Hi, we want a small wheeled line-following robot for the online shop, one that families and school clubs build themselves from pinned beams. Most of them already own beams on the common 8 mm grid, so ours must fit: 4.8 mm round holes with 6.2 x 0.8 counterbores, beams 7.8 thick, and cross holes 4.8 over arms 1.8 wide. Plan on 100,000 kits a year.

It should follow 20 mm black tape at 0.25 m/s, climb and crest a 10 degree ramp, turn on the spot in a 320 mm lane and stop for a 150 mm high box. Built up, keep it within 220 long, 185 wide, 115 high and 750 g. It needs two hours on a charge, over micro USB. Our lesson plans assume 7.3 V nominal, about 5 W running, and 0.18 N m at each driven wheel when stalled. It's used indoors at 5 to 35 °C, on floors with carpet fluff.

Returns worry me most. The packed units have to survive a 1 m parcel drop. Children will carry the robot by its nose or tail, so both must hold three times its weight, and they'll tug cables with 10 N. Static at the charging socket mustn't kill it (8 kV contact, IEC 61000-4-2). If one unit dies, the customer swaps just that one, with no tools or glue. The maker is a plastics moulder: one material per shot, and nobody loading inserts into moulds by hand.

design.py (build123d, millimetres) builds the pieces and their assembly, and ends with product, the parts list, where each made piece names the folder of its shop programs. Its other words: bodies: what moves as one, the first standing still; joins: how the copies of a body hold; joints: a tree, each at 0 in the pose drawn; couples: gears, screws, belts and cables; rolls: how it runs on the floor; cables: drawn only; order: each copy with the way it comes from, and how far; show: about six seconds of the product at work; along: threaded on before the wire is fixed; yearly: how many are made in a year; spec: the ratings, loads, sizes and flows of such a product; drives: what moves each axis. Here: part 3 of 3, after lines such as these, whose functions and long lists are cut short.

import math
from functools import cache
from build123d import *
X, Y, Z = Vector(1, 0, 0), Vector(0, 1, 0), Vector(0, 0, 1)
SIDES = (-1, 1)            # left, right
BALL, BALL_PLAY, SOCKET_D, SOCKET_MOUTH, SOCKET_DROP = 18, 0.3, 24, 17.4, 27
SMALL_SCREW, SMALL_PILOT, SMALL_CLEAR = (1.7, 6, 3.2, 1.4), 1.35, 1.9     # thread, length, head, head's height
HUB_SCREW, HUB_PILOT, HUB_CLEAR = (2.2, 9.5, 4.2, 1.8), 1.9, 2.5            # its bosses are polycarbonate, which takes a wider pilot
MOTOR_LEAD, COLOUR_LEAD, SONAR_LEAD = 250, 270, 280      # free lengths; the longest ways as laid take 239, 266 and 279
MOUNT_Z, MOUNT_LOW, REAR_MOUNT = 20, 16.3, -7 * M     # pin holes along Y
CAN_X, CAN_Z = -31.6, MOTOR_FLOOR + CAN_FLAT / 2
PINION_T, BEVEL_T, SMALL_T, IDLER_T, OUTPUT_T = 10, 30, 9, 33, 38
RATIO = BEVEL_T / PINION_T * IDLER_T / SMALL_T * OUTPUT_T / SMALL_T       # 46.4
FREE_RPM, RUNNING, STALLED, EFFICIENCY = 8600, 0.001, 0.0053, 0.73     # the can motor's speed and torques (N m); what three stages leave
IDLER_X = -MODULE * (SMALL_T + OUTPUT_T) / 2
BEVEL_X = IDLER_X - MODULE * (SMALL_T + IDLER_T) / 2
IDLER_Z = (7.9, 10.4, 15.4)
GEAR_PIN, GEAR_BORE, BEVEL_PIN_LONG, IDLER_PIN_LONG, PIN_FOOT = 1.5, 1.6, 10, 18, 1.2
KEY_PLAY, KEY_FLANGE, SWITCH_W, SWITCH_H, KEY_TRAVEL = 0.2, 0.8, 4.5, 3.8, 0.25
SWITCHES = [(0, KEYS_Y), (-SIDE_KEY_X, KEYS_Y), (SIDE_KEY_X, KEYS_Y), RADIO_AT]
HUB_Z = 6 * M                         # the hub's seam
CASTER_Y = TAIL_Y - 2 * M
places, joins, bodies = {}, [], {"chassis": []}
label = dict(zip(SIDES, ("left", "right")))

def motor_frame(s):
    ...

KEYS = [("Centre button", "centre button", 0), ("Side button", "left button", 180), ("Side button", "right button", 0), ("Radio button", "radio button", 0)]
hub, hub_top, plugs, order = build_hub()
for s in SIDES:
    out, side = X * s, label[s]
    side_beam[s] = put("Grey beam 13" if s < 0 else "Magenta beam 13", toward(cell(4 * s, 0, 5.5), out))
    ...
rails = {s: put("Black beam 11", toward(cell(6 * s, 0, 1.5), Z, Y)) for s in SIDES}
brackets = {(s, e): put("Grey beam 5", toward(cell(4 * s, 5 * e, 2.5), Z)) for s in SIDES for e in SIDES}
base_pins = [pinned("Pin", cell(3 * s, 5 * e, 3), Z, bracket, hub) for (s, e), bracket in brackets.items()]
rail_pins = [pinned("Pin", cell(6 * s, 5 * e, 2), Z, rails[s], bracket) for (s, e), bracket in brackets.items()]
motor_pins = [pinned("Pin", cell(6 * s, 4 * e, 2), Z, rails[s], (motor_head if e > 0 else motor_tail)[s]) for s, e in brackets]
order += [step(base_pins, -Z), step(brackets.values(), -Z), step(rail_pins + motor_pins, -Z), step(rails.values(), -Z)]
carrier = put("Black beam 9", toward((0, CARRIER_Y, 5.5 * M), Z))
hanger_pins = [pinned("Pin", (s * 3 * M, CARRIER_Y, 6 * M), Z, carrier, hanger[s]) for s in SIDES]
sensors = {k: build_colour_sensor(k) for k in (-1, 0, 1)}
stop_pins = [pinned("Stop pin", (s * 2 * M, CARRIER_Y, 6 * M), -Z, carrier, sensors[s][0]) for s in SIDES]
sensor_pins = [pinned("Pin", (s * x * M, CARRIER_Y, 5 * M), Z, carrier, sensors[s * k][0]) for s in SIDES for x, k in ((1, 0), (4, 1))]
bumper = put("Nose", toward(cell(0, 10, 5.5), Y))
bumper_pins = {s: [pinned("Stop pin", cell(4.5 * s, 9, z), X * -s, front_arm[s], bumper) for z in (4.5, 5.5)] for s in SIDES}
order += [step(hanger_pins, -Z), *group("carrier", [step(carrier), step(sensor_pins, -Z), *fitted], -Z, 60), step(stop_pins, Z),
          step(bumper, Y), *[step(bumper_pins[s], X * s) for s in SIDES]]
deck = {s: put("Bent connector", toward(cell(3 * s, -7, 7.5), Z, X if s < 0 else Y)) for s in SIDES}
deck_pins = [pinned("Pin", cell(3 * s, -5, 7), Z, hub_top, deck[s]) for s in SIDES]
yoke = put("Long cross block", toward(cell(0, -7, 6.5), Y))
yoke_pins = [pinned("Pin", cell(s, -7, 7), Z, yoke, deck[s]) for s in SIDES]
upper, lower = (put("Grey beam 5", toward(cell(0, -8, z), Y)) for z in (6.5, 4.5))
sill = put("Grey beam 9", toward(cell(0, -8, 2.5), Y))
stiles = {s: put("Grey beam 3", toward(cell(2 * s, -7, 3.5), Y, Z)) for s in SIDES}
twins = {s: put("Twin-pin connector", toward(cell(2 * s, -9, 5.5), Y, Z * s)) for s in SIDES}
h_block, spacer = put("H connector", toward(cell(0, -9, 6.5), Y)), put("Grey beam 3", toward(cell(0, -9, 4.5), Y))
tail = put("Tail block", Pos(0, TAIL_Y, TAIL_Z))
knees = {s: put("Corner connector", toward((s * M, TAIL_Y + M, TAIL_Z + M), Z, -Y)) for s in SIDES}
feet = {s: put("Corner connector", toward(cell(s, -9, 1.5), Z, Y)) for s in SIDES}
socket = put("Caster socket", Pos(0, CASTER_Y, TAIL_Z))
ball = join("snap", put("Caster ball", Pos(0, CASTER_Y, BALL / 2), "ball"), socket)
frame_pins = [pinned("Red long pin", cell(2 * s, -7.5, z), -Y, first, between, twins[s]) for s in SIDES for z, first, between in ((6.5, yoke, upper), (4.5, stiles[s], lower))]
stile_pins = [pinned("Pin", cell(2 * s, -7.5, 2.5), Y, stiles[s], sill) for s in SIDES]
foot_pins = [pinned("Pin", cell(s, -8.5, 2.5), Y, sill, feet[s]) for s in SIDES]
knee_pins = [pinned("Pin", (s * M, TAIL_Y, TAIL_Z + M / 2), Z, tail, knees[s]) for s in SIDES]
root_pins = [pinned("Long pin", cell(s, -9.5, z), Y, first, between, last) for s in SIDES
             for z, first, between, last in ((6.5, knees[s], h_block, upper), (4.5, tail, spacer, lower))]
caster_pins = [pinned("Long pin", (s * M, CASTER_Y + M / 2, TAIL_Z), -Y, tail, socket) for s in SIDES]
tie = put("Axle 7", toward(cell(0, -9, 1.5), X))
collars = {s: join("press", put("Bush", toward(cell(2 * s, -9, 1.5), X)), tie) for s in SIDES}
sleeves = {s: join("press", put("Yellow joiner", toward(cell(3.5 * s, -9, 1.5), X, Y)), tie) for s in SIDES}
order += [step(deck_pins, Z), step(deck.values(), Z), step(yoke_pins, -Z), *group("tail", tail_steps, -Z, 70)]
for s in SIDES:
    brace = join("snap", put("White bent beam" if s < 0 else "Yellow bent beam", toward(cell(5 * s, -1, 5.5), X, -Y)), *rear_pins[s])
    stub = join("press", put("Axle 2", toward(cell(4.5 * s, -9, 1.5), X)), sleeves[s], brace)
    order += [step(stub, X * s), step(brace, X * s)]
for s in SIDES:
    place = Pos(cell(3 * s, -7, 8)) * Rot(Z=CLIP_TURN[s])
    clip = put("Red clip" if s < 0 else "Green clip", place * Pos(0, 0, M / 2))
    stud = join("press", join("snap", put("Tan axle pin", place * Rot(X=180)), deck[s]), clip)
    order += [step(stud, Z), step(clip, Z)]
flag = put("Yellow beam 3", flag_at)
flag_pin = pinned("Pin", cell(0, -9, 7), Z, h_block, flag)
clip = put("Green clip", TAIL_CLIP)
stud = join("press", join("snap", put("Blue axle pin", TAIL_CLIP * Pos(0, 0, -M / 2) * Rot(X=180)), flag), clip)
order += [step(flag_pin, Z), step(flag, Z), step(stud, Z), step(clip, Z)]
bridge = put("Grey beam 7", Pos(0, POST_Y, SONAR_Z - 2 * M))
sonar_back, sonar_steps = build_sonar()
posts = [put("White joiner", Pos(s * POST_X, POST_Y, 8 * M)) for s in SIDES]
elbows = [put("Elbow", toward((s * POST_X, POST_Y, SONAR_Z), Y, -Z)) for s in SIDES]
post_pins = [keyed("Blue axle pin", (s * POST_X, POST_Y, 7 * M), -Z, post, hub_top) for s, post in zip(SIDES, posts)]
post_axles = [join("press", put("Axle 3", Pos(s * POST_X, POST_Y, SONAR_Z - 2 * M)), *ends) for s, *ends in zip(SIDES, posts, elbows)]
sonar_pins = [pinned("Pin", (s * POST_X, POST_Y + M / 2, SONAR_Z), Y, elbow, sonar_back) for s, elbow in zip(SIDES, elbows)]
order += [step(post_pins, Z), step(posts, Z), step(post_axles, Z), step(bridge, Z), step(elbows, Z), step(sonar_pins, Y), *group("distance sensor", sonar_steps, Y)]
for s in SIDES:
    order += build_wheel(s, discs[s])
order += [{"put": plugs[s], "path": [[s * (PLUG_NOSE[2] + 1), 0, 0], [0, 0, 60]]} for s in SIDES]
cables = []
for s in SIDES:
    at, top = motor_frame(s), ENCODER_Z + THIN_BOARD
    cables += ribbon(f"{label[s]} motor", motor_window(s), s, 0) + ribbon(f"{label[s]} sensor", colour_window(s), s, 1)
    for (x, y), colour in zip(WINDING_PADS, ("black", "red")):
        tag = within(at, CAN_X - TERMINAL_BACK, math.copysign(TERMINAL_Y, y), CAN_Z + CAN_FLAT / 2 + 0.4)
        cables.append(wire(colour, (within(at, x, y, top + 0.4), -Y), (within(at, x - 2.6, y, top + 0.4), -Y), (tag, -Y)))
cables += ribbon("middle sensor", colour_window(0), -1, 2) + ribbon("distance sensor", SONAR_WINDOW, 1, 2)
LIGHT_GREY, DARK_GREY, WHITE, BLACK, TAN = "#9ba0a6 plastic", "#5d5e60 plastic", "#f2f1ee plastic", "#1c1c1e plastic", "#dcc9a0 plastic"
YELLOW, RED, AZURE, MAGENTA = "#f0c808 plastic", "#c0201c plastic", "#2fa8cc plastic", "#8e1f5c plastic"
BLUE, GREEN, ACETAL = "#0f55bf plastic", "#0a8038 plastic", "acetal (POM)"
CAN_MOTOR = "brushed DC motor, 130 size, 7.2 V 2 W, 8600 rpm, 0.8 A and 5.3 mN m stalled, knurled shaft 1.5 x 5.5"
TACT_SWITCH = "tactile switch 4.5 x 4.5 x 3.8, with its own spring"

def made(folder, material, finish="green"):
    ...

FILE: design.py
def bought_lead(long, grams):
    return {"bought": f"keyed six-way plug with grommet, moulded on {long} mm of ribbon, 1.5 A", "material": "TPE", "finish": "black rubber", "grams": grams}


def hinge(name, at, axis):
    return {"name": name, "type": "hinge", "on": "chassis", "moves": name, "at": list(at), "axis": list(axis)}


joints, couples, drives = [], [], []
for n, s in enumerate(SIDES, 1):
    side, at = label[s], motor_frame(s)
    joints += [hinge(f"{side} wheel", (at * Pos(0, 0, MOUNT_Z + 1.5)).position, -X), hinge(f"{side} idler", (at * Pos(IDLER_X, 0, IDLER_Z[1])).position, -X),
               hinge(f"{side} bevel", (at * Pos(BEVEL_X, 0, CAN_Z)).position, -X), hinge(f"{side} rotor", (at * Pos(CAN_X, 0, CAN_Z)).position, Y)]
    couples += [{"follows": f"{side} idler", "drive": f"{side} wheel", "ratio": -OUTPUT_T / SMALL_T, "between": [f"Idler gear-{n}", f"Output gear-{n}"]},
                {"follows": f"{side} bevel", "drive": f"{side} idler", "ratio": -IDLER_T / SMALL_T, "between": [f"Bevel gear-{n}", f"Idler gear-{n}"]},
                {"follows": f"{side} rotor", "drive": f"{side} bevel", "ratio": s * BEVEL_T / PINION_T, "between": [f"Pinion-{n}", f"Bevel gear-{n}"]}]
    drives += [{"joint": f"{side} wheel", "by": [f"Can-{n}", f"Rotor-{n}"], "brake": False, "speed": round(6 * FREE_RPM / RATIO),
                "rated": round(RUNNING * RATIO * EFFICIENCY, 3), "peak": round(STALLED * RATIO * EFFICIENCY, 3)}]
# The ball turns without end every way
joints += [{"name": "ball", "type": "ball", "on": "chassis", "moves": "ball", "at": [0, CASTER_Y, BALL / 2], "axis": [0, 0, 1], "range": [-180, 180], "slack": True}]
joints += [{"name": body, "type": "slide", "on": "chassis", "moves": body, "at": [x, y, HUB_Z + SWITCH_H], "axis": [0, 0, -1], "range": [0, KEY_TRAVEL],
            "holds_by": [f"Switch plunger-{n}", f"Switch-{n}"]} for n, ((x, y), (_, body, _)) in enumerate(zip(SWITCHES, KEYS), 1)]

product = {
    "name": "Line-following robot of pinned beams",
    "yearly": 100000,
    "pieces": {
        "Hub base": made("hub_base", "ABS", YELLOW),
        "Hub top": made("hub_top", "PC", WHITE),
        "Centre button": made("centre_key", "PC", WHITE),
        "Side button": made("side_key", "ABS", WHITE),
        "Radio button": made("radio_key", "PC", WHITE),
        "Light grid": made("light_grid", "ABS", WHITE),
        "Battery case": made("battery_case", "ABS", WHITE),
        "Battery lid": made("battery_lid", "ABS", WHITE),
        "Main board": made("main_board", "FR4"),
        "USB board": made("usb_board", "FR4"),
        "Motor base": made("motor_base", "ABS", LIGHT_GREY),
        "Gear housing": made("gear_housing", "ABS", WHITE),
        "Motor cover": made("motor_cover", "ABS", AZURE),
        "Pinion": made("pinion", ACETAL, WHITE),
        "Bevel gear": made("bevel_gear", "PA6", TAN),
        "Idler gear": made("idler_gear", ACETAL, WHITE),
        "Output gear": made("output_gear", "PA6", TAN),
        "Output disc": made("disc", ACETAL, AZURE),
        "Encoder board": made("encoder_board", "FR4"),
        "Colour back": made("colour_back", "ABS", BLACK),
        "Colour front": made("colour_front", "ABS", WHITE),
        "Lens": made("lens", "acrylic", "clear"),
        "Baffle": made("baffle", "ABS", BLACK),
        "Colour board": made("colour_board", "FR4"),
        "Distance back": made("sonar_back", "ABS", BLACK),
        "Distance front": made("sonar_front", "ABS", WHITE),
        "Light ring": made("light_ring", "acrylic", "clear"),
        "Distance board": made("sonar_board", "FR4"),
        "Rim": made("rim", "ABS", LIGHT_GREY),
        "Tyre": made("tyre", "TPE", "black rubber"),
        "Caster socket": made("socket", ACETAL, DARK_GREY),
        "Grey beam 3": made("beam_3", "ABS", LIGHT_GREY),
        "Yellow beam 3": made("beam_3", "ABS", YELLOW),
        "Grey beam 5": made("beam_5", "ABS", LIGHT_GREY),
        "Azure L beam": made("wide_l_beam", "ABS", AZURE),
        "Grey beam 7": made("beam_7", "ABS", LIGHT_GREY),
        "Nose": made("nose", "ABS", WHITE),
        "Grey beam 9": made("beam_9", "ABS", LIGHT_GREY),
        "Black beam 9": made("beam_9", "ABS", BLACK),
        "Black beam 11": made("beam_11", "ABS", BLACK),
        "Grey beam 13": made("beam_13", "ABS", LIGHT_GREY),
        "Magenta beam 13": made("beam_13", "ABS", MAGENTA),
        "Red L beam": made("l_beam", "ABS", RED),
        "Yellow L beam": made("l_beam", "ABS", YELLOW),
        "White bent beam": made("bent_beam", "ABS", WHITE),
        "Yellow bent beam": made("bent_beam", "ABS", YELLOW),
        "Short cross block": made("cross_block_2", "ABS", LIGHT_GREY),
        "Grey cross block": made("cross_block_3", "ABS", LIGHT_GREY),
        "White cross block": made("cross_block_3", "ABS", WHITE),
        "Long cross block": made("cross_block_5", "ABS", LIGHT_GREY),
        "H connector": made("h_connector", "ABS", LIGHT_GREY),
        "Twin-pin connector": made("twin_pin", "ABS", LIGHT_GREY),
        "Bent connector": made("bent_connector", "ABS", LIGHT_GREY),
        "Corner connector": made("corner_connector", "ABS", RED),
        "Tail block": made("tail_block", "ABS", MAGENTA),
        "Elbow": made("elbow", "ABS", LIGHT_GREY),
        "White joiner": made("joiner", "ABS", WHITE),
        "Yellow joiner": made("joiner", "ABS", YELLOW),
        "Bush": made("bush", "ABS", LIGHT_GREY),
        "Red clip": made("clip", "PP", RED),
        "Green clip": made("clip", "PP", GREEN),
        "Pin": made("pin", ACETAL, BLACK),
        "Long pin": made("long_pin", ACETAL, BLUE),
        "Red long pin": made("long_pin", ACETAL, RED),
        "Blue axle pin": made("axle_pin", ACETAL, BLUE),
        "Tan axle pin": made("axle_pin", ACETAL, TAN),
        "Black axle pin": made("axle_pin", ACETAL, BLACK),
        "Stop pin": made("stop_pin", ACETAL, LIGHT_GREY),
        "Axle 2": made("axle_2", ACETAL, RED),
        "Axle 3": made("axle_3", ACETAL, LIGHT_GREY),
        "Axle 4": made("axle_4", ACETAL, BLACK),
        "Axle 7": made("axle_7", ACETAL, LIGHT_GREY),
        "Can": {"bought": CAN_MOTOR, "material": "steel", "finish": "zinc steel", "grams": 22},
        "Rotor": {"bought": CAN_MOTOR, "material": "steel", "finish": "steel"},
        "Bevel pin": {"bought": f"knurled pin {GEAR_PIN} x {BEVEL_PIN_LONG}, hardened and ground", "material": "steel", "finish": "steel", "grams": 0.14},
        "Idler pin": {"bought": f"ISO2338 {GEAR_PIN}x{IDLER_PIN_LONG}"},
        "Magnet": {"bought": "ring magnet 9 x 3 with a double-D bore, bonded NdFeB, magnetised across", "material": "steel", "finish": "dark grey paint", "grams": 0.8},
        "Insulator": {"bought": "self-adhesive polyester insulating pad 13 x 12 x 0.1", "finish": BLACK, "grams": 0.02},
        "Motor lead": bought_lead(MOTOR_LEAD, 0.5),
        "Colour lead": bought_lead(COLOUR_LEAD, 0.4),
        "Distance lead": bought_lead(SONAR_LEAD, 0.5),
        "Lead socket": {"bought": "keyed six-way board socket, upright, 1.2 pitch, 1.5 A", "finish": WHITE, "grams": 0.2},
        "Motor socket": {"bought": "keyed six-way board socket, right-angle, 1.2 pitch, 1.5 A", "finish": WHITE, "grams": 0.2},
        "Small screw": {"bought": "TAPPING {}x{}".format(*SMALL_SCREW)},
        "Hub screw": {"bought": "TAPPING {}x{}".format(*HUB_SCREW)},
        "Cells": {"bought": "lithium polymer battery 2S 7.3 V 2100 mAh, two cells 7.4 x 49 x 48, with protection board and thermistor", "finish": "aluminium", "grams": 72},
        "Battery contacts": {"bought": "spring battery connector, 3 ways, 5 A", "finish": "brass", "grams": 0.4},
        "Port": {"bought": "keyed six-way socket, 1.5 A", "finish": DARK_GREY, "grams": 0.8},
        "Plug": {"bought": "keyed six-way plug, crimped on the lead's ribbon, 1.5 A", "material": "PC", "finish": "clear", "grams": 4.3},
        "USB socket": {"bought": "micro USB B socket with four through-hole shell legs (Molex 105017-0001), 5 V 1.8 A", "finish": "steel", "grams": 0.3},
        "USB header": {"bought": "pin header 2 x 2, 2.0 pitch, 2 A", "finish": BLACK, "grams": 0.1},
        "Switch": {"bought": TACT_SWITCH, "finish": "steel", "grams": 0.1},
        "Switch plunger": {"bought": TACT_SWITCH, "finish": BLACK, "grams": 0.02},
        "Speaker": {"bought": "surface-mount micro speaker 10 x 10 x 3.4, 32 ohm 0.3 W", "finish": BLACK, "grams": 1.2},
        "Transducer": {"bought": "ultrasonic transducer 40 kHz, 12.6 mm", "finish": BLACK, "grams": 1.5},
        "Caster ball": {"bought": f"BALL {BALL}"},
    },
    "bodies": bodies,
    "joins": joins,
    "joints": joints,
    "couples": couples,
    "drives": drives,
    "rolls": {"along": [0, 1, 0], "wheels": [["left wheel", "Tyre-1"], ["right wheel", "Tyre-2"]]},
    "cables": cables,
    "order": order,
    "show": [{"move": {"centre button": KEY_TRAVEL}, "seconds": 0.3}, {"move": {"centre button": 0}, "seconds": 0.3}, {"light": True, "seconds": 0.4},
             {"move": {"roll": 360}, "seconds": 2.6}, {"move": {"roll": 360}, "seconds": 0.3}, {"move": {"roll": 240}, "seconds": 1.1}, {"move": {"roll": 400}, "seconds": 1.2}],
    "spec": {"grams": 530,      # not weighed: the low end of 530 to 670, summed from the kit's parts. A plug's grams are 1 of its own and 3.3 of its ribbon
             "size": [166, 200, 104], "volts": 7.3, "watts": 5,
             "loads": [{"joint": wheel["joint"], "newton_metres": wheel["peak"]} for wheel in drives]},
}
